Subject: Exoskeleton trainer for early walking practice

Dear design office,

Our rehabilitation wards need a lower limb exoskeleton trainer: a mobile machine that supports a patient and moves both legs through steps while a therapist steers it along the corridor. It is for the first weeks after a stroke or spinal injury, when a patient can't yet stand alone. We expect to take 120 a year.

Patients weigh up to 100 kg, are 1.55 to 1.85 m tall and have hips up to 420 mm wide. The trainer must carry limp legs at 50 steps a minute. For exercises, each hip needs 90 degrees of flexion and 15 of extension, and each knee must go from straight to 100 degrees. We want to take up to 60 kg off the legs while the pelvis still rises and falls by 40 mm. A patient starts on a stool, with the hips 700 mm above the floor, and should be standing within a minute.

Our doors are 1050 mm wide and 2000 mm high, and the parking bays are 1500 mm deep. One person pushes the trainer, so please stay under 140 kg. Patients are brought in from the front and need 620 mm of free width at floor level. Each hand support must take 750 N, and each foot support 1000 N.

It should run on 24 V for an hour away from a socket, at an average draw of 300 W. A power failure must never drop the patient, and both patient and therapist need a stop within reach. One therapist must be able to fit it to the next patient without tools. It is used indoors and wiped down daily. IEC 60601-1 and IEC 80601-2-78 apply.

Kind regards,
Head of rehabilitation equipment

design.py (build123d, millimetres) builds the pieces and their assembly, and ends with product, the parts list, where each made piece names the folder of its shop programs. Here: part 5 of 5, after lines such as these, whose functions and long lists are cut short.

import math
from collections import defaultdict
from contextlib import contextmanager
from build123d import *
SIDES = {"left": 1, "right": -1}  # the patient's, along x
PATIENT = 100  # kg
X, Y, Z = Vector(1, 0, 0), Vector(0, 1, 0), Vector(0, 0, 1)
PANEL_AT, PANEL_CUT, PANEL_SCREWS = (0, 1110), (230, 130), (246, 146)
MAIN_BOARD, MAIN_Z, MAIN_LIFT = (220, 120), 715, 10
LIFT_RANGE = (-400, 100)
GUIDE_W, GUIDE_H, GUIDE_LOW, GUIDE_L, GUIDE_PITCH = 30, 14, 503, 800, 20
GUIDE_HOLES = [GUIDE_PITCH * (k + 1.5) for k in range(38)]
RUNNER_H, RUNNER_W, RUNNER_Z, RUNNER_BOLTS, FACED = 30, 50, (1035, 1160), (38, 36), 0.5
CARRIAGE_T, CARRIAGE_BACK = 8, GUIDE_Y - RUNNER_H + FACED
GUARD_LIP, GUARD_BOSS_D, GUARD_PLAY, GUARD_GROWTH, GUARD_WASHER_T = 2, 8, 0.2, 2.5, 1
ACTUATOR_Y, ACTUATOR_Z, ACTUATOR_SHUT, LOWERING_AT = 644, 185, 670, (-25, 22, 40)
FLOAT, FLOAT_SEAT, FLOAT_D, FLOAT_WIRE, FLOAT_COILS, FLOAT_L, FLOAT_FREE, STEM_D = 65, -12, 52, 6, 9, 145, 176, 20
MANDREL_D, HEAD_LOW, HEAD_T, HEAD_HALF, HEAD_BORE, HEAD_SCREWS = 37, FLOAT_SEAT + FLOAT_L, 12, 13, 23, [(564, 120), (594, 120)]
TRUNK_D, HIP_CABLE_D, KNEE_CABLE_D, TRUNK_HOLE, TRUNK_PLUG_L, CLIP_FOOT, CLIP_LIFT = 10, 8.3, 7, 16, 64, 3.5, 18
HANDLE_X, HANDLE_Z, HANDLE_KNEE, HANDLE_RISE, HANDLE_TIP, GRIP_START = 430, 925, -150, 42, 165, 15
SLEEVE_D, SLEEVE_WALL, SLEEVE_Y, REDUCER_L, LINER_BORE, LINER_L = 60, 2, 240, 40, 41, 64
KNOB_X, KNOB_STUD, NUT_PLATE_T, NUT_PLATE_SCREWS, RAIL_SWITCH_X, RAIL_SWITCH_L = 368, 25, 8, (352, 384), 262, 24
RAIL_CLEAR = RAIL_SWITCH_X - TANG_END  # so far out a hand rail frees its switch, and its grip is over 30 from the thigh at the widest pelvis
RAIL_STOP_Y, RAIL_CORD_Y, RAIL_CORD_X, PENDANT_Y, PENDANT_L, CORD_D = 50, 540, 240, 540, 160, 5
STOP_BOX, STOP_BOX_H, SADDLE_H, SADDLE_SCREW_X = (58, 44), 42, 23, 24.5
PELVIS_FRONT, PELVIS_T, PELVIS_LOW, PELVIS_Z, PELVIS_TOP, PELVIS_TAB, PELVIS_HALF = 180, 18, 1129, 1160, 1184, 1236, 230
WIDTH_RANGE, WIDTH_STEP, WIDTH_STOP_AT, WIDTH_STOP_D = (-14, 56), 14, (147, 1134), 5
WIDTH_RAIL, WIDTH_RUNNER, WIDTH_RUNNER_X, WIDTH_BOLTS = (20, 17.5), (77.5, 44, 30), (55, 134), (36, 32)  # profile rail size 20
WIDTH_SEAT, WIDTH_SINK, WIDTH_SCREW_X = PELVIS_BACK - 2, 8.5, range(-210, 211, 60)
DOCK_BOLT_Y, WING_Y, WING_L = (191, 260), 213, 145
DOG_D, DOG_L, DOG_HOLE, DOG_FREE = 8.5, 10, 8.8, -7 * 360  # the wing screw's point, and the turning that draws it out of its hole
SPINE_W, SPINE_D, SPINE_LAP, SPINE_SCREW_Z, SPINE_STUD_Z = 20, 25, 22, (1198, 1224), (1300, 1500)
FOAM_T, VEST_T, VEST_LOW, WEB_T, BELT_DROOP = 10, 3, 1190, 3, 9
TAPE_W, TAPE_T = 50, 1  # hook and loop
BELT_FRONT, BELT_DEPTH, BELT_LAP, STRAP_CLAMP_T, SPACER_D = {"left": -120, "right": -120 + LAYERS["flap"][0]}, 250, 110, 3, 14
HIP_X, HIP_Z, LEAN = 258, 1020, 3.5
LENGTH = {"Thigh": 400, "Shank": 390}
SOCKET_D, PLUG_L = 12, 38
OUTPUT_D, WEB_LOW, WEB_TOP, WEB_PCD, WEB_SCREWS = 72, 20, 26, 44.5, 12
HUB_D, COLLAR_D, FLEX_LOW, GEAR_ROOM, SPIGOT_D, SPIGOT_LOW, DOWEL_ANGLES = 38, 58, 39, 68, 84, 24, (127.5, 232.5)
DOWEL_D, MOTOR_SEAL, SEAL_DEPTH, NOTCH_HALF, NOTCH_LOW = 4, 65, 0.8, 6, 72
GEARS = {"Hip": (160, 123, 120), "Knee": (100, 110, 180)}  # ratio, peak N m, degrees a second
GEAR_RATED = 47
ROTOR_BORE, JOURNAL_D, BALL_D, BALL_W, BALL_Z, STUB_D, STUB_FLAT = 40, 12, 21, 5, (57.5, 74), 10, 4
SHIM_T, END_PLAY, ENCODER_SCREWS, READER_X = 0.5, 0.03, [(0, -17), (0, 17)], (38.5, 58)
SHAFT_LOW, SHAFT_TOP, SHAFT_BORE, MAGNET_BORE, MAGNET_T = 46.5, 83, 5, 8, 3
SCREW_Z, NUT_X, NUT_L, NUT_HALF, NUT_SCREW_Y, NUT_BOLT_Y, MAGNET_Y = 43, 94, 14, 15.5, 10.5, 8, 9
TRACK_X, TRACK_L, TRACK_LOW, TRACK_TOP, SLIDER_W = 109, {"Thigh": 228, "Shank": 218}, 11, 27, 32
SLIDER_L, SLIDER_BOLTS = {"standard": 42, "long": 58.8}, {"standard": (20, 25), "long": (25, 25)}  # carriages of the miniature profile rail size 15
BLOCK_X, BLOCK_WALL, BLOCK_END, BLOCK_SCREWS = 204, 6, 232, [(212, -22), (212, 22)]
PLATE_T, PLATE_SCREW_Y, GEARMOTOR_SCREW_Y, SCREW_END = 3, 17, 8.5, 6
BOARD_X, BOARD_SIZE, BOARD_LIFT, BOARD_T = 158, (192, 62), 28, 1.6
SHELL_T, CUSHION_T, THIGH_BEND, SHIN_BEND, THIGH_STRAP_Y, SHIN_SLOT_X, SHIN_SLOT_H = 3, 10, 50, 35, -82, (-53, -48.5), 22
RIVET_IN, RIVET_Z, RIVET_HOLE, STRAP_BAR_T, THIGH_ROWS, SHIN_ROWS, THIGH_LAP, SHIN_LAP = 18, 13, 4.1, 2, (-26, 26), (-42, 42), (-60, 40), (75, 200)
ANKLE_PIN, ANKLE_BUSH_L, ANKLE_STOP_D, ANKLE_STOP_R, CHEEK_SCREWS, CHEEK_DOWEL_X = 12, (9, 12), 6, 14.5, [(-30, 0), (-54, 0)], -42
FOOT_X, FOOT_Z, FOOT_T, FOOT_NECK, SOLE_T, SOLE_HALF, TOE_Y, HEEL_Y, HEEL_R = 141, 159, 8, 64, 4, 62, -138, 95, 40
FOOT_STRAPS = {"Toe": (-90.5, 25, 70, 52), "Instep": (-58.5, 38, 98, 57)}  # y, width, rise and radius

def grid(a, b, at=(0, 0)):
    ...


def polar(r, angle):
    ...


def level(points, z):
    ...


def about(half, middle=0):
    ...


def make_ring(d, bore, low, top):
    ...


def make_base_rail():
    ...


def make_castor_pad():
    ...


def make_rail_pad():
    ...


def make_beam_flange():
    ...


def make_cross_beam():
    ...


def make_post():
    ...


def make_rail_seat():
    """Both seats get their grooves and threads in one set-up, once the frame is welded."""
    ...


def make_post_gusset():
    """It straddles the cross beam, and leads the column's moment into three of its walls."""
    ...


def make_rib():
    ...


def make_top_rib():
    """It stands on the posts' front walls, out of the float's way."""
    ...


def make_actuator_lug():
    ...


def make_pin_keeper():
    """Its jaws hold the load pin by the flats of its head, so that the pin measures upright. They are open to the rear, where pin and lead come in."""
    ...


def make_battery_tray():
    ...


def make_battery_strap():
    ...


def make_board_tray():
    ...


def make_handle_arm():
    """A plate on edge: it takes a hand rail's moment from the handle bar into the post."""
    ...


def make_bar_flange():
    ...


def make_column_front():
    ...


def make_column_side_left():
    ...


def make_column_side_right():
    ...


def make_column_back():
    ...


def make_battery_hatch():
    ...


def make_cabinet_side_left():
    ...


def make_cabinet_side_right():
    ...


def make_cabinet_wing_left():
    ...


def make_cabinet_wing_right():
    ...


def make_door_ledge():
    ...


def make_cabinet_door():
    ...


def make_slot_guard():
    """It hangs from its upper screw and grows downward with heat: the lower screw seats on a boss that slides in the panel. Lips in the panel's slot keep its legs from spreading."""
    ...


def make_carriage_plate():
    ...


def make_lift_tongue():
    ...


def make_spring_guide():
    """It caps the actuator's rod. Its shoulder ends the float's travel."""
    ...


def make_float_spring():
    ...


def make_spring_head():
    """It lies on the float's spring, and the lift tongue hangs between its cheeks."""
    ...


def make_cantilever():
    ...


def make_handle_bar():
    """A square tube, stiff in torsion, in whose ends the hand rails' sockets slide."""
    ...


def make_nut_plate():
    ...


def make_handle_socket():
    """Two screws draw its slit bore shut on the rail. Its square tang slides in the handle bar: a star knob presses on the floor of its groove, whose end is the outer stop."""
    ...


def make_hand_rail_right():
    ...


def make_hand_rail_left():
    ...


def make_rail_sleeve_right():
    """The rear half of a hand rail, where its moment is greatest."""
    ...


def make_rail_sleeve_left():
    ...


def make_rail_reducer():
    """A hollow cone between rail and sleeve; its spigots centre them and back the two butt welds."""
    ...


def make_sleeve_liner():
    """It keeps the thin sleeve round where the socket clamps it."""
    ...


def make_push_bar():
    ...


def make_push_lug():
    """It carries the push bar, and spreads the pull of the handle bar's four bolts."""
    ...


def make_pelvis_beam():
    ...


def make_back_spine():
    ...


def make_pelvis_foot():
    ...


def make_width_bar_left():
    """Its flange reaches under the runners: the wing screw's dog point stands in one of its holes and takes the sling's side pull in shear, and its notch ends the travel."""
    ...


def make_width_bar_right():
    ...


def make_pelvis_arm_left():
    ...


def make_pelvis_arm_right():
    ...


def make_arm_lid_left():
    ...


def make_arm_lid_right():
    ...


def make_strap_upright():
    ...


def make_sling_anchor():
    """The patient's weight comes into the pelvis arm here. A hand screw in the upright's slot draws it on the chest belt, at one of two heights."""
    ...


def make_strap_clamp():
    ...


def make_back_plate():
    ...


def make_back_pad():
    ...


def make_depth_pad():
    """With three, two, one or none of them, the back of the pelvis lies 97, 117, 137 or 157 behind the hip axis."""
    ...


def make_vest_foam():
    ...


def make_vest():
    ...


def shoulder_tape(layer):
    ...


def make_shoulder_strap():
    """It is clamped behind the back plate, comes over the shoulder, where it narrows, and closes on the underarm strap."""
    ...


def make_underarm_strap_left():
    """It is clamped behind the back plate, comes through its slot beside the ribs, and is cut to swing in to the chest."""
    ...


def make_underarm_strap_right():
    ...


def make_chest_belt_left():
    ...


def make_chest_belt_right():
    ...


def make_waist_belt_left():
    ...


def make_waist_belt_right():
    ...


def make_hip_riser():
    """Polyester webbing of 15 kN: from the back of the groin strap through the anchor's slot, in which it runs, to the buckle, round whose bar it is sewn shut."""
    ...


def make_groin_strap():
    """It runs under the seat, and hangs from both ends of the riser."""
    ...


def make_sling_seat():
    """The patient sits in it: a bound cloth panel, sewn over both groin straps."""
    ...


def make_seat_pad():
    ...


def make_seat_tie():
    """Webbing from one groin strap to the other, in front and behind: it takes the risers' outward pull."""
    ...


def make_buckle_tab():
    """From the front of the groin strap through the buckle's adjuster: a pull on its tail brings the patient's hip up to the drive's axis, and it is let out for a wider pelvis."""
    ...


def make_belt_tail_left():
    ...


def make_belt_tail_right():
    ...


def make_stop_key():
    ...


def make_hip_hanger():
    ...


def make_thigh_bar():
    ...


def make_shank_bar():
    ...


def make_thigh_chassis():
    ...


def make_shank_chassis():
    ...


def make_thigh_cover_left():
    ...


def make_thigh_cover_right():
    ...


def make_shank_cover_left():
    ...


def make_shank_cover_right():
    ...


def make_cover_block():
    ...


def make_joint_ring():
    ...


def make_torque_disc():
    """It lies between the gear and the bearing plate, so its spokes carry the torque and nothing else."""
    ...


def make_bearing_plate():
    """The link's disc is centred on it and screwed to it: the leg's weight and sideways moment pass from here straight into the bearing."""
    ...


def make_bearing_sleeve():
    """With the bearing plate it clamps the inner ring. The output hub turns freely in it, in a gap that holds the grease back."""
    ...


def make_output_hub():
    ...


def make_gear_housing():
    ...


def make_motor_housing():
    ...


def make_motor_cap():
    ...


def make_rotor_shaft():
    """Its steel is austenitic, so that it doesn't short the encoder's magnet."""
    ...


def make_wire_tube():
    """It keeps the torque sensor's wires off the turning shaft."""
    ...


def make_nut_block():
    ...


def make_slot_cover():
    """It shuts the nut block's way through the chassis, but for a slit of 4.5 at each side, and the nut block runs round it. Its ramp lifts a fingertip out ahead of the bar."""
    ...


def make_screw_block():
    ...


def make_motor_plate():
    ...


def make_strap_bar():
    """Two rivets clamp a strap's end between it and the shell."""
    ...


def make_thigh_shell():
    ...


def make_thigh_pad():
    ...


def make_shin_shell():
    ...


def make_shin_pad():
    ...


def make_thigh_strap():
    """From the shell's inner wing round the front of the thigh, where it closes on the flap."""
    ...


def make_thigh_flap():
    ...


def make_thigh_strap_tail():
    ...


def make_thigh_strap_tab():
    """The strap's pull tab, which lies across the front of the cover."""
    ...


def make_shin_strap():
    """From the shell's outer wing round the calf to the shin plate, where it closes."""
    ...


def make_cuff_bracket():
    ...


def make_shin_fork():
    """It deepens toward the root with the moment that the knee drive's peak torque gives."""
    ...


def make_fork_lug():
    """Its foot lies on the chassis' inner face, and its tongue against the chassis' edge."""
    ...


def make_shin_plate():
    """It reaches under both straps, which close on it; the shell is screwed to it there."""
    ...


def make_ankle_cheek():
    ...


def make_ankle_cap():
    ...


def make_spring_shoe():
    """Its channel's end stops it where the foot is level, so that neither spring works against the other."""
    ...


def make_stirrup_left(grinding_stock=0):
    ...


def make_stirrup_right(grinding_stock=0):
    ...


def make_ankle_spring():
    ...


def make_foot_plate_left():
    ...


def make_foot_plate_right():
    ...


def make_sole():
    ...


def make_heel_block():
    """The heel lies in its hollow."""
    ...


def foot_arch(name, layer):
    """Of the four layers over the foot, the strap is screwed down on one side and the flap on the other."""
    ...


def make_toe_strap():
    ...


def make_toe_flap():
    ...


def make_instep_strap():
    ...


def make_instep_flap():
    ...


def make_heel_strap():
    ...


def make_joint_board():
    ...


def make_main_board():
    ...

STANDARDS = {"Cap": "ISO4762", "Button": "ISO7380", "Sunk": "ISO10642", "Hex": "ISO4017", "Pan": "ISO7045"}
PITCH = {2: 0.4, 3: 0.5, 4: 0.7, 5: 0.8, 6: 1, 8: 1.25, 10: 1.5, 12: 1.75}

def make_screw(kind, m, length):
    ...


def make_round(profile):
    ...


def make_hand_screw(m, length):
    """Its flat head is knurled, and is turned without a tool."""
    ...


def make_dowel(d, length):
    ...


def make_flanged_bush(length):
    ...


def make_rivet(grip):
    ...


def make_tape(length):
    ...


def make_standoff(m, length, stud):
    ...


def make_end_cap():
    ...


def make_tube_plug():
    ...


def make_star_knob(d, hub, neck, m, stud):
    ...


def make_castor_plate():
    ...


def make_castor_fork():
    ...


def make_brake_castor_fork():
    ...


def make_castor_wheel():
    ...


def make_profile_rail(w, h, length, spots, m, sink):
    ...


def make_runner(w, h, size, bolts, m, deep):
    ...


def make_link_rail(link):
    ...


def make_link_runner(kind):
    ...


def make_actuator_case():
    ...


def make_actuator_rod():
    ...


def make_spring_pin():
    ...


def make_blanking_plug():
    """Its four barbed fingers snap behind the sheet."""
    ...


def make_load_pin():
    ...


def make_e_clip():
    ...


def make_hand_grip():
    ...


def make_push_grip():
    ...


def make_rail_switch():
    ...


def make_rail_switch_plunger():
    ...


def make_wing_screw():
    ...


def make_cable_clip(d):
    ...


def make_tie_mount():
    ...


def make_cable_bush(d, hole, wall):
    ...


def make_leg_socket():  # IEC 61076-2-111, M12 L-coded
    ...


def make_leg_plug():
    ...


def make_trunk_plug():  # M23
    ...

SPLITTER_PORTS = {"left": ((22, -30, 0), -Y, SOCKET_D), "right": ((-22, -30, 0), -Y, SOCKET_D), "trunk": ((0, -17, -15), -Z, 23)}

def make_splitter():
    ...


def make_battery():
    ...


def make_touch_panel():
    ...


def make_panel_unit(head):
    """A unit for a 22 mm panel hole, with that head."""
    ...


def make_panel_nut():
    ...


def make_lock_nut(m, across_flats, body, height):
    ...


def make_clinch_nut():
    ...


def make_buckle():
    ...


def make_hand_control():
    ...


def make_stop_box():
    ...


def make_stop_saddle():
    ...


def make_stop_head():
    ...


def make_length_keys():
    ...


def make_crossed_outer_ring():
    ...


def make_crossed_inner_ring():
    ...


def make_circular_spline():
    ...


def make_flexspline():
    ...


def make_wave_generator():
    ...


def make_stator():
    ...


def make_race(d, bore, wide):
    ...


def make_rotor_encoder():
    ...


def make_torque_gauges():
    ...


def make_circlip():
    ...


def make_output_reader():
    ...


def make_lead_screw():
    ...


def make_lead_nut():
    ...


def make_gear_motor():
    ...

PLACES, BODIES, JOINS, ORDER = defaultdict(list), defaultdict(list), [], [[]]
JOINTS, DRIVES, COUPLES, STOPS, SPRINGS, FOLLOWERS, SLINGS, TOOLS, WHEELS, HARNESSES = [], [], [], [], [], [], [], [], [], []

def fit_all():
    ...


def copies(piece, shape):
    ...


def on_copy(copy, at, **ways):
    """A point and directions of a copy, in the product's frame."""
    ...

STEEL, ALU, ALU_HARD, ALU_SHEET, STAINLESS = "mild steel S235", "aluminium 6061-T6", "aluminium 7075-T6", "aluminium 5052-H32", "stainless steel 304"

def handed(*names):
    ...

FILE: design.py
MADE = [
    (STEEL, "white paint", ["Base rail", "Castor pad", "Rail pad", "Beam flange", "Cross beam", "Post", "Rail seat", "Post gusset", "Rib", "Top rib", "Actuator lug", "Pin keeper", "Battery tray", "Board tray"]),
    ("structural steel S355", "white paint", ["Carriage plate", "Lift tongue", "Handle arm", "Bar flange"]),
    ("structural steel S355", "chrome", [*handed("Hand rail", "Rail sleeve"), "Rail reducer"]),
    (ALU, "black anodised aluminium", ["Pelvis beam", "Pelvis foot", "Back spine", *handed("Width bar")]),
    (STAINLESS, "stainless steel", ["Push bar", "Push lug", "Wire tube", "Strap clamp", "Nut plate", "Battery strap"]),
    ("stainless steel 303", "stainless steel", ["Rotor shaft", "Bearing plate"]),
    ("alloy steel 42CrMo4", "blackened steel", ["Stop key", *handed("Stirrup")]),
    ("spring steel", "zinc steel", ["Ankle spring", "Float spring"]),  # the wire is shot-peened
    (ALU_SHEET, "white paint", ["Column front", "Column back", "Battery hatch", "Cabinet door", *handed("Column side", "Cabinet side", "Cabinet wing")]),
    ("aluminium 6063-T6", "white paint", ["Door ledge"]),
    (ALU_SHEET, "black paint", ["Back plate", *handed("Foot plate")]),
    (ALU_HARD, "black anodised aluminium", ["Cuff bracket", "Sling anchor"]),
    (ALU, "aluminium", ["Cantilever", "Handle bar", "Handle socket", "Sleeve liner", "Strap upright", *handed("Pelvis arm", "Arm lid"), "Thigh chassis", "Shank chassis", "Gear housing",
                        "Motor housing", "Motor cap", "Nut block", "Screw block", "Motor plate", "Shin plate", "Ankle cheek", "Ankle cap"]),
    (ALU_HARD, "aluminium", ["Hip hanger", "Thigh bar", "Shank bar", "Output hub", "Bearing sleeve", "Torque disc", "Shin fork", "Fork lug", "Spring guide", "Spring head"]),
    (ALU_SHEET, "#b4544a paint", ["Joint ring"]),
    ("ABS V0", "white plastic", [*handed("Thigh cover", "Shank cover"), "Cover block"]),
    ("acetal (POM)", "black plastic", ["Slot guard", "Spring shoe", "Heel block"]),
    ("acetal (POM)", "light grey plastic", ["Slot cover"]),
    (ALU, "black anodised aluminium", ["Thigh shell", "Shin shell", "Strap bar"]),
    ("rubber", "black rubber", ["Sole"]),
    ("foam", "black foam", ["Vest foam", "Depth pad"]),
    ("fabric", "black fabric", ["Back pad", "Vest", "Shoulder strap", *handed("Underarm strap", "Chest belt", "Waist belt", "Belt tail"), "Hip riser", "Groin strap", "Buckle tab", "Sling seat",
                                "Seat pad", "Seat tie", "Thigh pad", "Shin pad", "Thigh strap", "Thigh flap", "Thigh strap tail", "Thigh strap tab", "Shin strap", "Toe strap", "Toe flap", "Instep strap", "Instep flap",
                                "Heel strap"]),
    ("FR4", "green", ["Joint board", "Main board"]),
]


def threads(d, points, way, depth, male=False, pitch=None):
    return [{"male": male, "d": d, "pitch": pitch or PITCH[d], "from": p, "to": Vector(p) + way * depth} for p in points]


def unit(name, material, finish, grams, *tapped):
    return {"bought": name, "material": material, "finish": finish, "grams": grams, **({"threads": sum(tapped, [])} if tapped else {})}


def standoff_unit(m, length, stud, grams):
    return unit(f"hexagon standoff, male and female, M{m} x {length}", "brass", "nickel", grams, threads(m, [(0, 0, 0)], -Z, stud, True), threads(m, [(0, 0, length)], -Z, 7))


TAPE_WIDTHS = dict.fromkeys(("Belt", "Shoulder", "Thigh", "Shin"), TAPE_W) | {name: sizes[1] for name, sizes in FOOT_STRAPS.items()}


def tape_unit(kind, width, back="sew-on"):
    return {"bought": f"{back} {kind} tape {width} wide, woven nylon, 10 N/cm2 in shear, cut from the roll", "material": "fabric", "finish": "black fabric"}


def gear_set(kind):
    ratio, peak, _ = GEARS[kind]
    gear = f"strain wave reducer, short cup component set 25, {ratio} to 1, {GEAR_RATED} N m, peak {peak} N m, with dowel holes"
    return {f"{kind} circular spline": unit(gear, "cast iron", "grey steel", 140), f"{kind} flexspline": unit(gear, "alloy steel", "bright steel", 40),
            f"{kind} wave generator": unit(gear, "bearing steel", "bright steel", 80)}

def bought_pieces():
    limit_switch = "sprung plunger limit switch M10, 1 NC with direct opening, 24 V 1 A, stroke 1.5"
    castor = "low swivel castor, top plate 90 x 74, 70 x 44 polyurethane, 150 kg"
    braked = f"{castor}, with total-lock brake"
    lift_guide = "low profile rail and two carriages 30 x 14, 800 long, 17 kN"
    link_guide = "profile rail and two carriages miniature 15, standard, 218 long, 4.61 kN"
    thigh_guide = "profile rail and two carriages miniature 15, one long and one standard, 228 long, 6.37 kN and 4.61 kN"
    runner_threads = {kind: threads(3, level(grid(*bolts), TRACK_TOP - TRACK_LOW), -Z, 4) for kind, bolts in SLIDER_BOLTS.items()}
    width_guide = "profile rail and four carriages 20, standard, 460 long, 17.8 kN"
    actuator = "electric linear actuator 24 V 6 A, 4000 N, 10 mm/s, stroke 500, self-locking, push only, with end switches, Hall feedback, backup nut and hand lowering"
    roller = "crossed roller bearing 50 x 80 x 13, split outer ring, 20.9 kN"
    motor = "frameless torque motor 70 x 10, bore 40, 0.75 N m, peak 2.1 N m, wound for 24 V 13 A, 3200 rpm"
    encoder = "magnetic encoder ring and reader 76, bore 72, absolute 19 bit, RS485"
    spindle = "lead screw and flanged bronze nut Tr10 x 2, 140 long, end turned to 6 with an M6 tip"
    gear_motor = "planetary gear motor 25 mm, 24 V 0.6 A, 34 to 1, 150 rpm, 0.35 N m, with encoder"
    pendant = "hand control with up and down keys, emergency stop 2 NC, spring clip, and a coiled cord that reaches 2 m"
    rail_stop = "emergency stop station for a 40 mm tube, 30 mm head, twist release, 2 NC"
    barrel = threads(22, [(0, 0, 0)], -Z, 14, True, 1)
    return {
        "End cap": unit("tube end plug 90 x 70", "LDPE", "black plastic", 35),
        "Castor plate": unit(castor, "steel", "zinc steel", 230),
        "Castor fork": unit(castor, "steel", "zinc steel", 220),
        "Castor wheel": unit(castor, "polyurethane on nylon", "black plastic", 190),
        "Brake castor plate": unit(braked, "steel", "zinc steel", 230),
        "Brake castor fork": unit(braked, "steel", "zinc steel", 270),
        "Brake castor wheel": unit(braked, "polyurethane on nylon", "black plastic", 190),
        "Lift rail": unit(lift_guide, "bearing steel", "ground steel", 2300),
        "Lift runner": unit(lift_guide, "bearing steel", "ground steel", 380, threads(5, level(grid(*RUNNER_BOLTS[::-1]), RUNNER_H), -Z, 10)),
        "Lift actuator": unit(actuator, "aluminium and zinc", "aluminium", 1950, threads(8, [LOWERING_AT], X, 12)),
        "Actuator rod": unit(actuator, "stainless steel", "chrome", 1150),
        "Lowering knob": unit("star knob 50 with long hub, M8x10 stud", "PA6", "red plastic", 55, threads(8, [(0, 0, 0)], -Z, 10, True)),
        "Load pin": unit("load measuring clevis pin 10 x 30, 5 kN, grooved, head with two flats and side lead, with amplifier 5 V, 0.3 to 3 V out", "stainless steel", "stainless steel", 45),
        "Rod pin": unit("slotted spring pin 10 x 36, heavy duty, ISO 8752", "spring steel", "zinc steel", 13),
        "Float bush": unit("composite bush 20 x 23 x 12", "mild steel strip with sintered bronze and PTFE lining", "tin-plated steel", 9),
        "Guard washer": unit("large washer ISO 7093 M4, 12 x 4.3 x 1", "steel", "zinc steel", 0.8),
        "Float washer": unit("extra large washer ISO 7094 M8, 28 x 9 x 3", "steel", "zinc steel", 13),
        "Blanking plug": unit("snap-in blanking plug 16, flat head 20", "LDPE", "white plastic", 1) | {"flexible": True},
        "Pin clip": {"bought": "DIN6799 8", "flexible": True},
        "Hand grip": unit("foam grip 40 x 50 x 350, closed end", "foam", "black foam", 35),
        "Tube plug": unit("round tube end plug 45, wall 2", "LDPE", "black plastic", 7),
        "Push grip": unit("foam grip 32 x 50 x 190, closed end", "foam", "black foam", 25),
        "Wing screw": unit("wing screw M12 x 145 with dog point 8.5 x 10 and nylon locking patch", "steel", "blackened steel", 195, threads(12, [(0, 0, -DOG_L)], -Z, WING_L - DOG_L, True)),
        "Cable clip": unit("P-clip 8 mm, band 12 wide, rubber-lined, M4", "steel", "black rubber", 6),
        "Trunk clip": unit("P-clip 10 mm, band 12 wide, rubber-lined, M4", "steel", "black rubber", 7),
        "Tie mount": unit("self-adhesive cable tie mount 19 x 19", "ABS", "white plastic", 1),
        "Trunk bush": unit("strain relief bush for a 10 mm cable, hole 16", "rubber", "black rubber", 3),
        "Cord bush": unit("strain relief bush for a 5 mm cord, hole 10", "rubber", "white rubber", 1),
        "Clip standoff": standoff_unit(4, CLIP_LIFT, 6, 7),
        "Short standoff": standoff_unit(3, MAIN_LIFT, 5, 2),
        "Long standoff": standoff_unit(3, BOARD_LIFT, 5, 6),
        "Splitter": unit("power distributor, M23 6 poles in, two M12 power 4 poles out on separate feeds, 16 A each", "PA6", "black plastic", 140,
                         *(threads(d, [Vector(at) + out * 2], out, 8, True, 1) for at, out, d in SPLITTER_PORTS.values())),
        "Trunk plug": unit("M23 power plug, 6 poles, 28 A", "zinc", "black plastic", 80, threads(23, [(0, 0, 2)], Z, 9, False, 1)),
        "Leg socket": unit("M12 power panel socket, 4 poles, 16 A, leads out at the side", "brass", "nickel", 14, threads(SOCKET_D, [(0, 0, 2), (0, 0, -9.5)], Z, 8, True, 1)),
        "Socket nut": unit("ring nut M12 x 1, 15 across, 2 thick", "brass", "nickel", 1, threads(SOCKET_D, [(0, 0, 0)], -Z, 2, False, 1)),
        "Leg plug": unit("M12 power plug, 4 poles, 16 A", "PA6", "black plastic", 16, threads(SOCKET_D, [(0, 0, 2)], Z, 9, False, 1)),
        "Battery": unit("LiFePO4 battery pack 24 V 20 Ah with protection board, thermistor and 30 A fuse", "ABS", "black plastic", 4600),
        "Touch panel": unit("10 inch touch panel 24 V 8 W with CAN", "ABS", "black plastic", 800, threads(4, level(grid(*PANEL_SCREWS), 0), Z, 7)),
        "Stop button": unit("emergency stop button 22 mm, 40 mm head, one-piece body, twist release, 2 NC", "PA6", "red plastic", 45, barrel),
        "Main switch": unit("latching push switch 22 mm, 24 V 5 A", "stainless steel", "stainless steel", 35, barrel),
        "Charge socket": unit("charging socket 22 mm, 2 poles, 29 V 5 A", "zinc", "nickel", 30, barrel),
        "Panel nut": unit("panel nut M22 x 1", "brass", "nickel", 8, threads(22, [(0, 0, 0)], Z, 4, False, 1)),
        "Hand control": unit(pendant, "ABS", "light grey plastic", 140),
        "Hand control stop": unit(pendant, "PA6", "red plastic", 10),
        "Rail stop": unit(rail_stop, "ABS", "grey plastic", 55, threads(4, [(x, 0, 0.5) for x in about(SADDLE_SCREW_X)], Z, 11)),
        "Rail stop saddle": unit("saddle for a 40 mm tube, two M4", "ABS", "grey plastic", 15),
        "Rail stop head": unit(rail_stop, "PA6", "red plastic", 10),
        "Rail knob": unit("star knob 63, steel hub, M10x25 stud, DIN 6336", "steel", "black plastic", 105, threads(10, [(0, 0, 0)], -Z, KNOB_STUD, True)),
        "Rail switch": unit(limit_switch, "stainless steel", "stainless steel", 19, threads(10, [(0, 0, 0)], Z, 7.5, True)),
        "Rail switch plunger": unit(limit_switch, "hardened stainless steel", "stainless steel", 1),
        "Length keys": unit("self-adhesive key pad, up and down, 42 x 26", "PC", "black plastic", 6),
        "Output bearing outer": unit(roller, "bearing steel", "ground steel", 157),
        "Output bearing inner": unit(roller, "bearing steel", "ground steel", 113),
        **gear_set("Hip"),
        **gear_set("Knee"),
        "Stator": unit(motor, "laminated silicon steel and copper", "copper", 195),
        "Rotor": unit(motor, "steel ring with neodymium magnets", "nickel", 72),
        "Rotor bearing outer": {"bought": "BEARING 6801"},
        "Rotor bearing inner": {"bought": "BEARING 6801"},
        "Lip seal": unit("thin rotary lip seal 58 x 68 x 2.2", "rubber NBR", "black rubber", 3),
        "Gear O-ring": {"bought": "ORING 68x1"},
        "Motor O-ring": {"bought": "ORING 65x1"},
        "Bearing shim": unit("shim ring 17 x 20.8, from a set of 0.3 to 0.7 in steps of 0.025", "brass", "brass", 0.5),
        "Circlip": unit("shaft circlip DIN 471 10 x 1, groove 9.6 x 1.1", "spring steel", "blackened steel", 0.4) | {"flexible": True},
        "Magnet": {"bought": "MAGNET 6x3"},  # magnetised along its axis, for the Hall end switches
        "Encoder magnet": unit("ring magnet 12 x 8 x 3, magnetised across, neodymium", "neodymium magnet", "nickel", 1.4),
        "Torque gauges": unit("strain gauge full bridge for shear, on foil, with amplifier 5 V, RS485", "polyimide", "#b8742a plastic", 2),
        "Rotor encoder": unit("off-axis magnetic encoder module for a diametric ring, 5 V, 14 bit, RS485", "FR4", "black plastic", 4),
        "Encoder ring": unit(encoder, "steel", "black rubber", 12),
        "Output reader": unit(encoder, "zinc", "black plastic", 6),
        "Link rail": unit(link_guide, "bearing steel", "ground steel", 231),
        "Link runner": unit(link_guide, "bearing steel", "ground steel", 59, runner_threads["standard"]),
        "Thigh rail": unit(thigh_guide, "bearing steel", "ground steel", 242),
        "Thigh long runner": unit(thigh_guide, "bearing steel", "ground steel", 92, runner_threads["long"]),
        "Thigh runner": unit(thigh_guide, "bearing steel", "ground steel", 59, runner_threads["standard"]),
        "Lead screw": unit(spindle, "stainless steel", "rolled steel", 80, threads(10, [(0, 0, 59)], Z, 140, True, 2), threads(SCREW_END, [(0, 0, BLOCK_END - 9)], -Z, 9.5, True)),
        "Lead nut": unit(spindle, "bronze", "bronze", 19, threads(10, [(0, 0, -4)], Z, NUT_L + 4, False, 2)),
        "Thrust bearing": unit("thrust ball bearing F6-14M, 6 x 14 x 5", "bearing steel", "ground steel", 4),
        "Coupling": unit("rigid clamp coupling 16 x 16, one end tapped M6, the other bored 4", "steel", "blackened steel", 22, threads(SCREW_END, [(0, 0, 0)], Z, 8.5)),
        "Gear motor": unit(gear_motor, "steel", "zinc steel", 110, threads(3, [(0, y, 0) for y in about(GEARMOTOR_SCREW_Y)], Z, 6)),
        "Gear motor shaft": unit(gear_motor, "steel", "steel", 2),
        "Flanged screw M4x12": unit("flanged button head screw ISO 7380-2 M4 x 12", "steel", "blackened steel", 1.8, threads(4, [(0, 0, 0)], -Z, 12, True)),
        "Insert": {"bought": "INSERT M3x5"},
        "Battery pad": {"bought": "FOOT 20x3"},
        "Clinch nut": {"bought": "CLINCH M4"},
        "Back stud": {"bought": "STUD M5x35"},
        "Strap stud": {"bought": "STUD M5x16"},
        "Belt spacer": unit("spacer 14 x 8.4 x 3", "steel", "zinc steel", 2.3),
        "Width rail": unit(width_guide, "bearing steel", "ground steel", 1020),
        "Width runner": unit(width_guide, "bearing steel", "ground steel", 300, threads(5, level(grid(*WIDTH_BOLTS), WIDTH_RUNNER[2]), -Z, 6)),
        "Back nut": {"bought": "ISO7040 M5"},
        "Buckle": unit("quick-release harness buckle 38 mm with locking adjuster, 9 kN", "aluminium", "black paint", 50),
        "Width stop": unit("hardened dowel pin 5 m6 x 16, steel, ISO 8734", "hardened steel, 60 HRC", "ground steel", 2.5),
        "Output dowel": unit("hardened dowel pin 4 m6 x 30, steel, ISO 8734", "hardened steel, 60 HRC", "ground steel", 3),
        "Housing dowel": unit("hardened dowel pin 4 m6 x 12, steel, ISO 8734", "hardened steel, 60 HRC", "ground steel", 1.2),
        **dict.fromkeys(("Ankle stop", "Cheek dowel"), unit("hardened dowel pin 6 m6 x 20, steel, ISO 8734", "hardened steel, 60 HRC", "ground steel", 4.4)),
        "Ankle bush": unit("flanged composite bush 12 x 14 x 9, flange 20", "mild steel strip with sintered bronze and PTFE lining", "tin-plated steel", 4),
        "Cheek bush": unit("flanged composite bush 12 x 14 x 12, flange 20", "mild steel strip with sintered bronze and PTFE lining", "tin-plated steel", 4.9),
        "Ankle washer": unit("large washer ISO 7093 M6, 18 x 6.4 x 1.6", "steel", "zinc steel", 2.8),
        "Heel hand screw": unit("flat knurled hand screw M5 x 35, head 20 x 4, with nylon locking patch", "stainless steel", "stainless steel", 15, threads(5, [(0, 0, 0)], -Z, 35, True)),
        "Belt hand screw": unit("flat knurled hand screw M8 x 20, head 30 x 6, with nylon locking patch", "stainless steel", "stainless steel", 41, threads(8, [(0, 0, 0)], -Z, 20, True)),
        "Strap rivet": {"bought": "RIVET 4x8", "finish": "black anodised aluminium"},
        **{f"{name} {kind} tape": tape_unit(kind, width) for name, width in TAPE_WIDTHS.items() for kind in ("hook", "loop")},
        "Shin hook tape": tape_unit("hook", TAPE_W, "self-adhesive"),
    }


def parts_list():
    made = {name: {"folder": name.lower().replace(" ", "_"), "material": material, "finish": finish} for material, finish, names in MADE for name in names}
    fasteners = {name: {"bought": f"{STANDARDS[name.split()[0]]} {name.split()[-1]}", "finish": "nickel"} for name in PLACES if " screw M" in name and name.split()[0] in STANDARDS}
    return made | bought_pieces() | fasteners


if __name__ == "__main__":
    fit_all()
    assembly = Compound(children=[
        *copies("Cross beam", make_cross_beam()),  # Cross beam
        *copies("Beam flange", make_beam_flange()),  # Beam flange
        *copies("Post", make_post()),  # Post
        *copies("Rail seat", make_rail_seat()),  # Rail seat
        *copies("Post gusset", make_post_gusset()),  # Post gusset
        *copies("Handle arm", make_handle_arm()),  # Handle arm
        *copies("Bar flange", make_bar_flange()),  # Bar flange
        *copies("Rib", make_rib()),  # Rib
        *copies("Top rib", make_top_rib()),  # Top rib
        *copies("Actuator lug", make_actuator_lug()),  # Actuator lug
        *copies("Pin keeper", make_pin_keeper()),  # Pin keeper
        *copies("Battery tray", make_battery_tray()),  # Battery tray
        *copies("Board tray", make_board_tray()),  # Board tray
        *copies("Base rail", make_base_rail()),  # Base rail
        *copies("Rail pad", make_rail_pad()),  # Rail pad
        *copies("Castor pad", make_castor_pad()),  # Castor pad
        *copies("End cap", make_end_cap()),  # End cap
        *copies("Castor plate", make_castor_plate()),  # Castor plate
        *copies("Castor fork", make_castor_fork()),  # Castor fork
        *copies("Castor wheel", make_castor_wheel()),  # Castor wheel
        *copies("Brake castor plate", make_castor_plate()),  # Brake castor plate
        *copies("Brake castor fork", make_brake_castor_fork()),  # Brake castor fork
        *copies("Brake castor wheel", make_castor_wheel()),  # Brake castor wheel
        *copies("Column front", make_column_front()),  # Column front
        *copies("Column side left", make_column_side_left()),  # Column side left
        *copies("Column side right", make_column_side_right()),  # Column side right
        *copies("Slot guard", make_slot_guard()),  # Slot guard
        *copies("Guard washer", make_ring(12, 4.3, 0, GUARD_WASHER_T)),  # Guard washer
        *copies("Lift rail", make_profile_rail(GUIDE_W, GUIDE_H, GUIDE_L, GUIDE_HOLES, 5, 6)),  # Lift rail
        *copies("Lift runner", make_runner(GUIDE_W, GUIDE_H, (70, RUNNER_W, RUNNER_H), RUNNER_BOLTS[::-1], 5, 10)),  # Lift runner
        *copies("Carriage plate", make_carriage_plate()),  # Carriage plate
        *copies("Lift tongue", make_lift_tongue()),  # Lift tongue
        *copies("Cantilever", make_cantilever()),  # Cantilever
        *copies("Trunk bush", make_cable_bush(TRUNK_D, TRUNK_HOLE, CARRIAGE_T)),  # Trunk bush
        *copies("Splitter", make_splitter()),  # Splitter
        *copies("Clip standoff", make_standoff(4, CLIP_LIFT, 6)),  # Clip standoff
        *copies("Cable clip", make_cable_clip(HIP_CABLE_D)),  # Cable clip
        *copies("Trunk clip", make_cable_clip(TRUNK_D)),  # Trunk clip
        *copies("Lift actuator", make_actuator_case()),  # Lift actuator
        *copies("Actuator rod", make_actuator_rod()),  # Actuator rod
        *copies("Spring guide", make_spring_guide()),  # Spring guide
        *copies("Rod pin", make_spring_pin()),  # Rod pin
        *copies("Float spring", make_float_spring()),  # Float spring
        *copies("Spring head", make_spring_head()),  # Spring head
        *copies("Float bush", make_ring(HEAD_BORE, STEM_D + 0.04, 0, HEAD_T)),  # Float bush
        *copies("Float washer", make_ring(28, 9, 0, 3)),  # Float washer
        *copies("Load pin", make_load_pin()),  # Load pin
        *copies("Blanking plug", make_blanking_plug()),  # Blanking plug
        *copies("Lowering knob", make_star_knob(50, 14, 26, 8, 10)),  # Lowering knob
        *copies("Pin clip", make_e_clip()),  # Pin clip
        *copies("Short standoff", make_standoff(3, MAIN_LIFT, 5)),  # Short standoff
        *copies("Tie mount", make_tie_mount()),  # Tie mount
        *copies("Main board", make_main_board()),  # Main board
        *copies("Column back", make_column_back()),  # Column back
        *copies("Clinch nut", make_clinch_nut()),  # Clinch nut
        *copies("Cabinet side left", make_cabinet_side_left()),  # Cabinet side left
        *copies("Cabinet side right", make_cabinet_side_right()),  # Cabinet side right
        *copies("Cabinet wing left", make_cabinet_wing_left()),  # Cabinet wing left
        *copies("Cabinet wing right", make_cabinet_wing_right()),  # Cabinet wing right
        *copies("Door ledge", make_door_ledge()),  # Door ledge
        *copies("Cord bush", make_cable_bush(CORD_D, 10, SLEEVE_WALL)),  # Cord bush
        *copies("Battery", make_battery()),  # Battery
        *copies("Battery strap", make_battery_strap()),  # Battery strap
        *copies("Battery pad", make_round([(0, -3), (16.8, -3), (20, 0), (0, 0)])),  # Battery pad
        *copies("Battery hatch", make_battery_hatch()),  # Battery hatch
        *copies("Handle bar", make_handle_bar()),  # Handle bar
        *copies("Nut plate", make_nut_plate()),  # Nut plate
        *copies("Rail knob", make_star_knob(63, 20, 21, 10, KNOB_STUD)),  # Rail knob
        *copies("Handle socket", make_handle_socket()),  # Handle socket
        *copies("Rail switch", make_rail_switch()),  # Rail switch
        *copies("Rail switch plunger", make_rail_switch_plunger()),  # Rail switch plunger
        *copies("Hand rail left", make_hand_rail_left()),  # Hand rail left
        *copies("Hand rail right", make_hand_rail_right()),  # Hand rail right
        *copies("Rail sleeve left", make_rail_sleeve_left()),  # Rail sleeve left
        *copies("Rail sleeve right", make_rail_sleeve_right()),  # Rail sleeve right
        *copies("Rail reducer", make_rail_reducer()),  # Rail reducer
        *copies("Sleeve liner", make_sleeve_liner()),  # Sleeve liner
        *copies("Rail stop", make_stop_box()),  # Rail stop
        *copies("Rail stop head", make_stop_head()),  # Rail stop head
        *copies("Rail stop saddle", make_stop_saddle()),  # Rail stop saddle
        *copies("Tube plug", make_tube_plug()),  # Tube plug
        *copies("Hand grip", make_hand_grip()),  # Hand grip
        *copies("Push bar", make_push_bar()),  # Push bar
        *copies("Push lug", make_push_lug()),  # Push lug
        *copies("Push grip", make_push_grip()),  # Push grip
        *copies("Hand control", make_hand_control()),  # Hand control
        *copies("Hand control stop", make_stop_head()),  # Hand control stop
        *copies("Cabinet door", make_cabinet_door()),  # Cabinet door
        *copies("Touch panel", make_touch_panel()),  # Touch panel
        *copies("Stop button", make_panel_unit([(24, 3), (24, 18), (40, 18, 1), (40, 30, 4), (0, 30)])),  # Stop button
        *copies("Panel nut", make_panel_nut()),  # Panel nut
        *copies("Main switch", make_panel_unit([(17, 3), (17, 5, 0.5), (0, 5)])),  # Main switch
        *copies("Charge socket", make_panel_unit([(16, 3), (16, -10), (0, -10)])),  # Charge socket
        *copies("Pelvis beam", make_pelvis_beam()),  # Pelvis beam
        *copies("Width stop", make_dowel(WIDTH_STOP_D, 16)),  # Width stop
        *copies("Width rail", make_profile_rail(*WIDTH_RAIL, 2 * PELVIS_HALF, [x + PELVIS_HALF for x in WIDTH_SCREW_X], 5, WIDTH_SINK)),  # Width rail
        *copies("Width runner", make_runner(*WIDTH_RAIL, WIDTH_RUNNER, WIDTH_BOLTS, 5, 6)),  # Width runner
        *copies("Pelvis foot", make_pelvis_foot()),  # Pelvis foot
        *copies("Back spine", make_back_spine()),  # Back spine
        *copies("Back plate", make_back_plate()),  # Back plate
        *copies("Back stud", make_round([(0, 0), (5, 0), (5, 35, 0.6), (0, 35)])),  # Back stud
        *copies("Strap stud", make_round([(0, 0), (5, 0), (5, 16, 0.6), (0, 16)])),  # Strap stud
        *copies("Back nut", make_lock_nut(5, 8, 4.7, 6.2)),  # Back nut
        *copies("Width bar left", make_width_bar_left()),  # Width bar left
        *copies("Width bar right", make_width_bar_right()),  # Width bar right
        *copies("Wing screw", make_wing_screw()),  # Wing screw
        *copies("Pelvis arm left", make_pelvis_arm_left()),  # Pelvis arm left
        *copies("Hip hanger", make_hip_hanger()),  # Hip hanger
        *copies("Arm lid left", make_arm_lid_left()),  # Arm lid left
        *copies("Strap upright", make_strap_upright()),  # Strap upright
        *copies("Stop key", make_stop_key()),  # Stop key
        *copies("Thigh chassis", make_thigh_chassis()),  # Thigh chassis
        *copies("Output bearing outer", make_crossed_outer_ring()),  # Output bearing outer
        *copies("Output bearing inner", make_crossed_inner_ring()),  # Output bearing inner
        *copies("Output hub", make_output_hub()),  # Output hub
        *copies("Bearing sleeve", make_bearing_sleeve()),  # Bearing sleeve
        *copies("Housing dowel", make_dowel(DOWEL_D, 12)),  # Housing dowel
        *copies("Gear housing", make_gear_housing()),  # Gear housing
        *copies("Lip seal", make_ring(GEAR_ROOM, COLLAR_D, 0, 2.2)),  # Lip seal
        *copies("Gear O-ring", Torus(GEAR_ROOM / 2 + 0.5, 0.5)),  # Gear O-ring
        *copies("Bearing plate", make_bearing_plate()),  # Bearing plate
        *copies("Torque disc", make_torque_disc()),  # Torque disc
        *copies("Torque gauges", make_torque_gauges()),  # Torque gauges
        *copies("Wire tube", make_wire_tube()),  # Wire tube
        *copies("Encoder ring", make_ring(OUTPUT_D + 4, OUTPUT_D, 0, 4.2)),  # Encoder ring
        *copies("Output reader", make_output_reader()),  # Output reader
        *copies("Output dowel", make_dowel(DOWEL_D, 30)),  # Output dowel
        *copies("Hip flexspline", make_flexspline()),  # Hip flexspline
        *copies("Hip circular spline", make_circular_spline()),  # Hip circular spline
        *copies("Motor O-ring", Torus(MOTOR_SEAL / 2 + 0.5, 0.5)),  # Motor O-ring
        *copies("Motor housing", make_motor_housing()),  # Motor housing
        *copies("Stator", make_stator()),  # Stator
        *copies("Rotor shaft", make_rotor_shaft()),  # Rotor shaft
        *copies("Rotor", make_race(49.8, ROTOR_BORE, 14)),  # Rotor
        *copies("Magnet", make_dowel(6, 3)),  # Magnet
        *copies("Rotor bearing outer", make_race(BALL_D, 15.1, BALL_W)),  # Rotor bearing outer
        *copies("Rotor bearing inner", make_race(14.9, JOURNAL_D, BALL_W)),  # Rotor bearing inner
        *copies("Encoder magnet", make_ring(JOURNAL_D, MAGNET_BORE, 0, MAGNET_T)),  # Encoder magnet
        *copies("Bearing shim", make_ring(20.8, 17, 0, SHIM_T)),  # Bearing shim
        *copies("Motor cap", make_motor_cap()),  # Motor cap
        *copies("Hip wave generator", make_wave_generator()),  # Hip wave generator
        *copies("Circlip", make_circlip()),  # Circlip
        *copies("Rotor encoder", make_rotor_encoder()),  # Rotor encoder
        *copies("Thigh bar", make_thigh_bar()),  # Thigh bar
        *copies("Thigh rail", make_link_rail("Thigh")),  # Thigh rail
        *copies("Thigh long runner", make_link_runner("long")),  # Thigh long runner
        *copies("Thigh runner", make_link_runner("standard")),  # Thigh runner
        *copies("Link rail", make_link_rail("Shank")),  # Link rail
        *copies("Link runner", make_link_runner("standard")),  # Link runner
        *copies("Screw block", make_screw_block()),  # Screw block
        *copies("Thrust bearing", make_race(14, SCREW_END + 0.1, 5)),  # Thrust bearing
        *copies("Lead screw", make_lead_screw()),  # Lead screw
        *copies("Coupling", make_round([(SCREW_END, 0), (16, 0, 0.4), (16, 16, 0.4), (4, 16), (4, 8.5), (SCREW_END, 8.5)])),  # Coupling
        *copies("Gear motor", make_gear_motor()),  # Gear motor
        *copies("Gear motor shaft", make_round([(0, -11), (4, -11, 0.3), (4, 5.8), (0, 5.8)])),  # Gear motor shaft
        *copies("Motor plate", make_motor_plate()),  # Motor plate
        *copies("Nut block", make_nut_block()),  # Nut block
        *copies("Lead nut", make_lead_nut()),  # Lead nut
        *copies("Slot cover", make_slot_cover()),  # Slot cover
        *copies("Long standoff", make_standoff(3, BOARD_LIFT, 5)),  # Long standoff
        *copies("Joint board", make_joint_board()),  # Joint board
        *copies("Thigh cover left", make_thigh_cover_left()),  # Thigh cover left
        *copies("Cover block", make_cover_block()),  # Cover block
        *copies("Insert", make_ring(4, 3, -5, 0)),  # Insert
        *copies("Joint ring", make_joint_ring()),  # Joint ring
        *copies("Length keys", make_length_keys()),  # Length keys
        *copies("Leg socket", make_leg_socket()),  # Leg socket
        *copies("Socket nut", make_ring(15, SOCKET_D, -2, 0)),  # Socket nut
        *copies("Shank chassis", make_shank_chassis()),  # Shank chassis
        *copies("Knee flexspline", make_flexspline()),  # Knee flexspline
        *copies("Knee circular spline", make_circular_spline()),  # Knee circular spline
        *copies("Knee wave generator", make_wave_generator()),  # Knee wave generator
        *copies("Shank bar", make_shank_bar()),  # Shank bar
        *copies("Shank cover left", make_shank_cover_left()),  # Shank cover left
        *copies("Ankle bush", make_flanged_bush(ANKLE_BUSH_L[0])),  # Ankle bush
        *copies("Ankle stop", make_dowel(ANKLE_STOP_D, 20)),  # Ankle stop
        *copies("Cheek bush", make_flanged_bush(ANKLE_BUSH_L[1])),  # Cheek bush
        *copies("Cheek dowel", make_dowel(ANKLE_STOP_D, 20)),  # Cheek dowel
        *copies("Ankle washer", make_ring(18, 6.4, 0, 1.6)),  # Ankle washer
        *copies("Stirrup left", make_stirrup_left()),  # Stirrup left
        *copies("Stirrup right", make_stirrup_right()),  # Stirrup right
        *copies("Spring shoe", make_spring_shoe()),  # Spring shoe
        *copies("Ankle spring", make_ankle_spring()),  # Ankle spring
        *copies("Ankle cheek", make_ankle_cheek()),  # Ankle cheek
        *copies("Ankle cap", make_ankle_cap()),  # Ankle cap
        *copies("Foot plate left", make_foot_plate_left()),  # Foot plate left
        *copies("Sole", make_sole()),  # Sole
        *copies("Toe strap", make_toe_strap()),  # Toe strap
        *copies("Toe flap", make_toe_flap()),  # Toe flap
        *copies("Toe hook tape", foot_arch("Toe", "hook")),  # Toe hook tape
        *copies("Toe loop tape", foot_arch("Toe", "loop")),  # Toe loop tape
        *copies("Instep strap", make_instep_strap()),  # Instep strap
        *copies("Instep flap", make_instep_flap()),  # Instep flap
        *copies("Instep hook tape", foot_arch("Instep", "hook")),  # Instep hook tape
        *copies("Instep loop tape", foot_arch("Instep", "loop")),  # Instep loop tape
        *copies("Heel strap", make_heel_strap()),  # Heel strap
        *copies("Heel block", make_heel_block()),  # Heel block
        *copies("Heel hand screw", make_hand_screw(5, 35)),  # Heel hand screw
        *copies("Pelvis arm right", make_pelvis_arm_right()),  # Pelvis arm right
        *copies("Arm lid right", make_arm_lid_right()),  # Arm lid right
        *copies("Thigh cover right", make_thigh_cover_right()),  # Thigh cover right
        *copies("Shank cover right", make_shank_cover_right()),  # Shank cover right
        *copies("Foot plate right", make_foot_plate_right()),  # Foot plate right
        *copies("Cuff bracket", make_cuff_bracket()),  # Cuff bracket
        *copies("Thigh shell", make_thigh_shell()),  # Thigh shell
        *copies("Thigh pad", make_thigh_pad()),  # Thigh pad
        *copies("Thigh strap", make_thigh_strap()),  # Thigh strap
        *copies("Thigh flap", make_thigh_flap()),  # Thigh flap
        *copies("Thigh hook tape", make_tape(THIGH_LAP[1] - THIGH_LAP[0])),  # Thigh hook tape
        *copies("Thigh loop tape", make_tape(THIGH_LAP[1] - THIGH_LAP[0])),  # Thigh loop tape
        *copies("Strap bar", make_strap_bar()),  # Strap bar
        *copies("Strap rivet", make_rivet(SHELL_T + WEB_T + STRAP_BAR_T)),  # Strap rivet
        *copies("Thigh strap tab", make_thigh_strap_tab()),  # Thigh strap tab
        *copies("Fork lug", make_fork_lug()),  # Fork lug
        *copies("Shin fork", make_shin_fork()),  # Shin fork
        *copies("Shin plate", make_shin_plate()),  # Shin plate
        *copies("Shin shell", make_shin_shell()),  # Shin shell
        *copies("Shin pad", make_shin_pad()),  # Shin pad
        *copies("Shin strap", make_shin_strap()),  # Shin strap
        *copies("Shin hook tape", make_tape(SHIN_LAP[0])),  # Shin hook tape
        *copies("Shin loop tape", make_tape(SHIN_LAP[1])),  # Shin loop tape
        *copies("Thigh strap tail", make_thigh_strap_tail()),  # Thigh strap tail
        *copies("Back pad", make_back_pad()),  # Back pad
        *copies("Depth pad", make_depth_pad()),  # Depth pad
        *copies("Vest foam", make_vest_foam()),  # Vest foam
        *copies("Vest", make_vest()),  # Vest
        *copies("Shoulder strap", make_shoulder_strap()),  # Shoulder strap
        *copies("Underarm strap left", make_underarm_strap_left()),  # Underarm strap left
        *copies("Underarm strap right", make_underarm_strap_right()),  # Underarm strap right
        *copies("Shoulder hook tape", shoulder_tape("hook")),  # Shoulder hook tape
        *copies("Shoulder loop tape", shoulder_tape("loop")),  # Shoulder loop tape
        *copies("Strap clamp", make_strap_clamp()),  # Strap clamp

        *copies("Belt spacer", make_ring(SPACER_D, 8.4, 0, WEB_T)),  # Belt spacer
        *copies("Sling anchor", make_sling_anchor()),  # Sling anchor
        *copies("Hip riser", make_hip_riser()),  # Hip riser
        *copies("Chest belt left", make_chest_belt_left()),  # Chest belt left
        *copies("Belt hook tape", make_tape(2 * BELT_LAP - 20)),  # Belt hook tape
        *copies("Belt loop tape", make_tape(2 * BELT_LAP - 20)),  # Belt loop tape
        *copies("Belt tail left", make_belt_tail_left()),  # Belt tail left
        *copies("Waist belt left", make_waist_belt_left()),  # Waist belt left
        *copies("Buckle tab", make_buckle_tab()),  # Buckle tab
        *copies("Buckle", make_buckle()),  # Buckle
        *copies("Groin strap", make_groin_strap()),  # Groin strap
        *copies("Sling seat", make_sling_seat()),  # Sling seat
        *copies("Seat pad", make_seat_pad()),  # Seat pad
        *copies("Seat tie", make_seat_tie()),  # Seat tie
        *copies("Chest belt right", make_chest_belt_right()),  # Chest belt right
        *copies("Belt tail right", make_belt_tail_right()),  # Belt tail right
        *copies("Waist belt right", make_waist_belt_right()),  # Waist belt right
        *copies("Leg plug", make_leg_plug()),  # Leg plug
        *copies("Trunk plug", make_trunk_plug()),  # Trunk plug
        *copies("Button screw M3x6", make_screw("Button", 3, 6)),  # Button screw M3x6
        *copies("Button screw M4x10", make_screw("Button", 4, 10)),  # Button screw M4x10
        *copies("Button screw M4x6", make_screw("Button", 4, 6)),  # Button screw M4x6
        *copies("Button screw M4x8", make_screw("Button", 4, 8)),  # Button screw M4x8
        *copies("Button screw M5x12", make_screw("Button", 5, 12)),  # Button screw M5x12
        *copies("Button screw M5x8", make_screw("Button", 5, 8)),  # Button screw M5x8
        *copies("Button screw M6x10", make_screw("Button", 6, 10)),  # Button screw M6x10
        *copies("Button screw M6x18", make_screw("Button", 6, 18)),  # Button screw M6x18
        *copies("Button screw M8x10", make_screw("Button", 8, 10)),  # Button screw M8x10
        *copies("Button screw M8x16", make_screw("Button", 8, 16)),  # Button screw M8x16
        *copies("Belt hand screw", make_hand_screw(8, 20)),  # Belt hand screw
        *copies("Button screw M8x35", make_screw("Button", 8, 35)),  # Button screw M8x35
        *copies("Cap screw M10x70", make_screw("Cap", 10, 70)),  # Cap screw M10x70
        *copies("Cap screw M3x10", make_screw("Cap", 3, 10)),  # Cap screw M3x10
        *copies("Cap screw M3x12", make_screw("Cap", 3, 12)),  # Cap screw M3x12
        *copies("Cap screw M3x16", make_screw("Cap", 3, 16)),  # Cap screw M3x16
        *copies("Cap screw M3x8", make_screw("Cap", 3, 8)),  # Cap screw M3x8
        *copies("Cap screw M4x22", make_screw("Cap", 4, 22)),  # Cap screw M4x22
        *copies("Cap screw M4x25", make_screw("Cap", 4, 25)),  # Cap screw M4x25
        *copies("Cap screw M4x40", make_screw("Cap", 4, 40)),  # Cap screw M4x40
        *copies("Cap screw M5x16", make_screw("Cap", 5, 16)),  # Cap screw M5x16
        *copies("Cap screw M5x22", make_screw("Cap", 5, 22)),  # Cap screw M5x22
        *copies("Cap screw M5x30", make_screw("Cap", 5, 30)),  # Cap screw M5x30
        *copies("Cap screw M6x20", make_screw("Cap", 6, 20)),  # Cap screw M6x20
        *copies("Cap screw M6x30", make_screw("Cap", 6, 30)),  # Cap screw M6x30
        *copies("Cap screw M8x16", make_screw("Cap", 8, 16)),  # Cap screw M8x16
        *copies("Cap screw M8x25", make_screw("Cap", 8, 25)),  # Cap screw M8x25
        *copies("Cap screw M8x30", make_screw("Cap", 8, 30)),  # Cap screw M8x30
        *copies("Cap screw M8x35", make_screw("Cap", 8, 35)),  # Cap screw M8x35
        *copies("Cap screw M8x40", make_screw("Cap", 8, 40)),  # Cap screw M8x40
        *copies("Cap screw M8x80", make_screw("Cap", 8, 80)),  # Cap screw M8x80
        *copies("Flanged screw M4x12", make_screw("Flanged", 4, 12)),  # Flanged screw M4x12
        *copies("Hex screw M8x12", make_screw("Hex", 8, 12)),  # Hex screw M8x12
        *copies("Pan screw M2x4", make_screw("Pan", 2, 4)),  # Pan screw M2x4
        *copies("Sunk screw M3x6", make_screw("Sunk", 3, 6)),  # Sunk screw M3x6
        *copies("Sunk screw M3x8", make_screw("Sunk", 3, 8)),  # Sunk screw M3x8
        *copies("Sunk screw M5x16", make_screw("Sunk", 5, 16)),  # Sunk screw M5x16
        *copies("Sunk screw M5x20", make_screw("Sunk", 5, 20)),  # Sunk screw M5x20
    ])

    def both(axis, value):
        return dict.fromkeys((f"{side} {axis}" for side in SIDES), value)

    # Hip, knee and ankle through one gait cycle, from heel strike. For the lengths that are set, the controller limits hip and knee together so that the heel stays 50 off the column.
    GAIT, LONGER, WIDER = [(20, 4, -4), (15, 14, -1), (4, 8, 4), (-6, 4, 10), (-13, 8, 13), (6, 46, 12), (28, 60, 8), (30, 30, 2)], 40, 2 * WIDTH_STEP

    def leg(side, angles):
        return {f"{side} {name}": angle for name, angle in zip(("hip", "knee", "ankle"), angles)}

    def ankle_at(hip, knee, _):
        """Below the hip axis, and ahead of it."""
        return Vector(polar(LENGTH["Thigh"] + LONGER, hip)) + Vector(polar(LENGTH["Shank"] + LONGER, hip - knee))

    def tread_height(hip, knee, ankle):
        (c, n), upright_share = polar(1, hip - knee + ankle), polar(1, LEAN)[0]
        under = HIP_Z - sum(LENGTH.values()) * upright_share - FOOT_Z + SOLE_T
        return HIP_Z - ankle_at(hip, knee, ankle).X * upright_share - under * c - max(HEEL_Y * n, TOE_Y * n)

    def walk(poses):
        """The lift sets the soles down. The float then lets the pelvis rise and fall over the leg that stands, which draws the frame along."""
        lift, rolled, moves = round(8 - tread_height(0, 0, 0)), 0, []
        for k in range(poses):
            left, right = GAIT[k % 8], GAIT[(k + 4) % 8]
            sink = 2 - min(tread_height(*left), tread_height(*right)) - lift
            move = leg("left", left) | leg("right", right) | {"lift": lift, "float": round(sink, 1), "roll": round(rolled)}
            moves.append({"move": move, "seconds": 0.25, "steady": True} if k else {"move": move, "seconds": 1})
            rolled += ankle_at(*GAIT[k % 4]).Y - ankle_at(*GAIT[k % 4 + 1]).Y
        return moves

    product = {
        "name": "Lower limb rehabilitation exoskeleton trainer",
        "yearly": 120,
        "pieces": parts_list(),
        "bodies": BODIES,
        "joins": JOINS,
        "joints": JOINTS,
        "stops": STOPS,
        "couples": COUPLES,
        "springs": SPRINGS,
        "followers": FOLLOWERS,
        "slings": SLINGS,
        "drives": DRIVES,
        "tools": TOOLS,
        "rolls": {"along": -Y, "wheels": WHEELS},
        "harnesses": HARNESSES,
        "order": ORDER[0],
        "carries": [{"on": ["Groin strap-1", "Groin strap-2"], "newtons": 10 * PATIENT}],
        "spec": {
            "grams": 121000,
            "volts": 24, "watts": 300, "run_hours": 1,
            "loads": [
                {"on": "Hand rail left-1", "newtons": 750, **on_copy("Hand rail left-1", (0, HANDLE_KNEE - 60, 54), way=-Z)},  # half the patient, with a jolt
                {"on": "Foot plate left-1", "newtons": 10 * PATIENT, **on_copy("Foot plate left-1", (0, 0, FOOT_T), way=-Z)},
                {"on": "Shin plate-1", "newtons": 1000, "way": -Y},  # the knee drive's peak torque
                {"on": "Shin shell-1", "newtons": 1000, "way": Y},  # the same, through the straps
                {"on": "Thigh shell-1", "newtons": 640, "way": -Y},  # the hip drive's peak torque
                {"on": "Back spine-1", "newtons": 300, **on_copy("Back spine-1", (0, 0, SPINE_STUD_Z[1]), way=-Y)},
            ],
        },
        "show": [
            {"move": both("width clamp", DOG_FREE) | both("rail clamp", 180), "seconds": 0.4},
            {"move": both("rail", RAIL_CLEAR + 4) | both("width", WIDER), "seconds": 0.5},
            {"move": both("width clamp", 0) | both("rail clamp", 0), "seconds": 0.4},
            {"move": {"lift": LIFT_RANGE[1]} | both("thigh length", LONGER) | both("shank length", LONGER), "seconds": 0.8},
            {"move": leg("left", (65, 80, 8)), "seconds": 0.6},
            {"move": leg("left", (0, 0, 0)) | leg("right", (65, 80, 8)), "seconds": 0.6},
            *walk(13),
        ],
    }
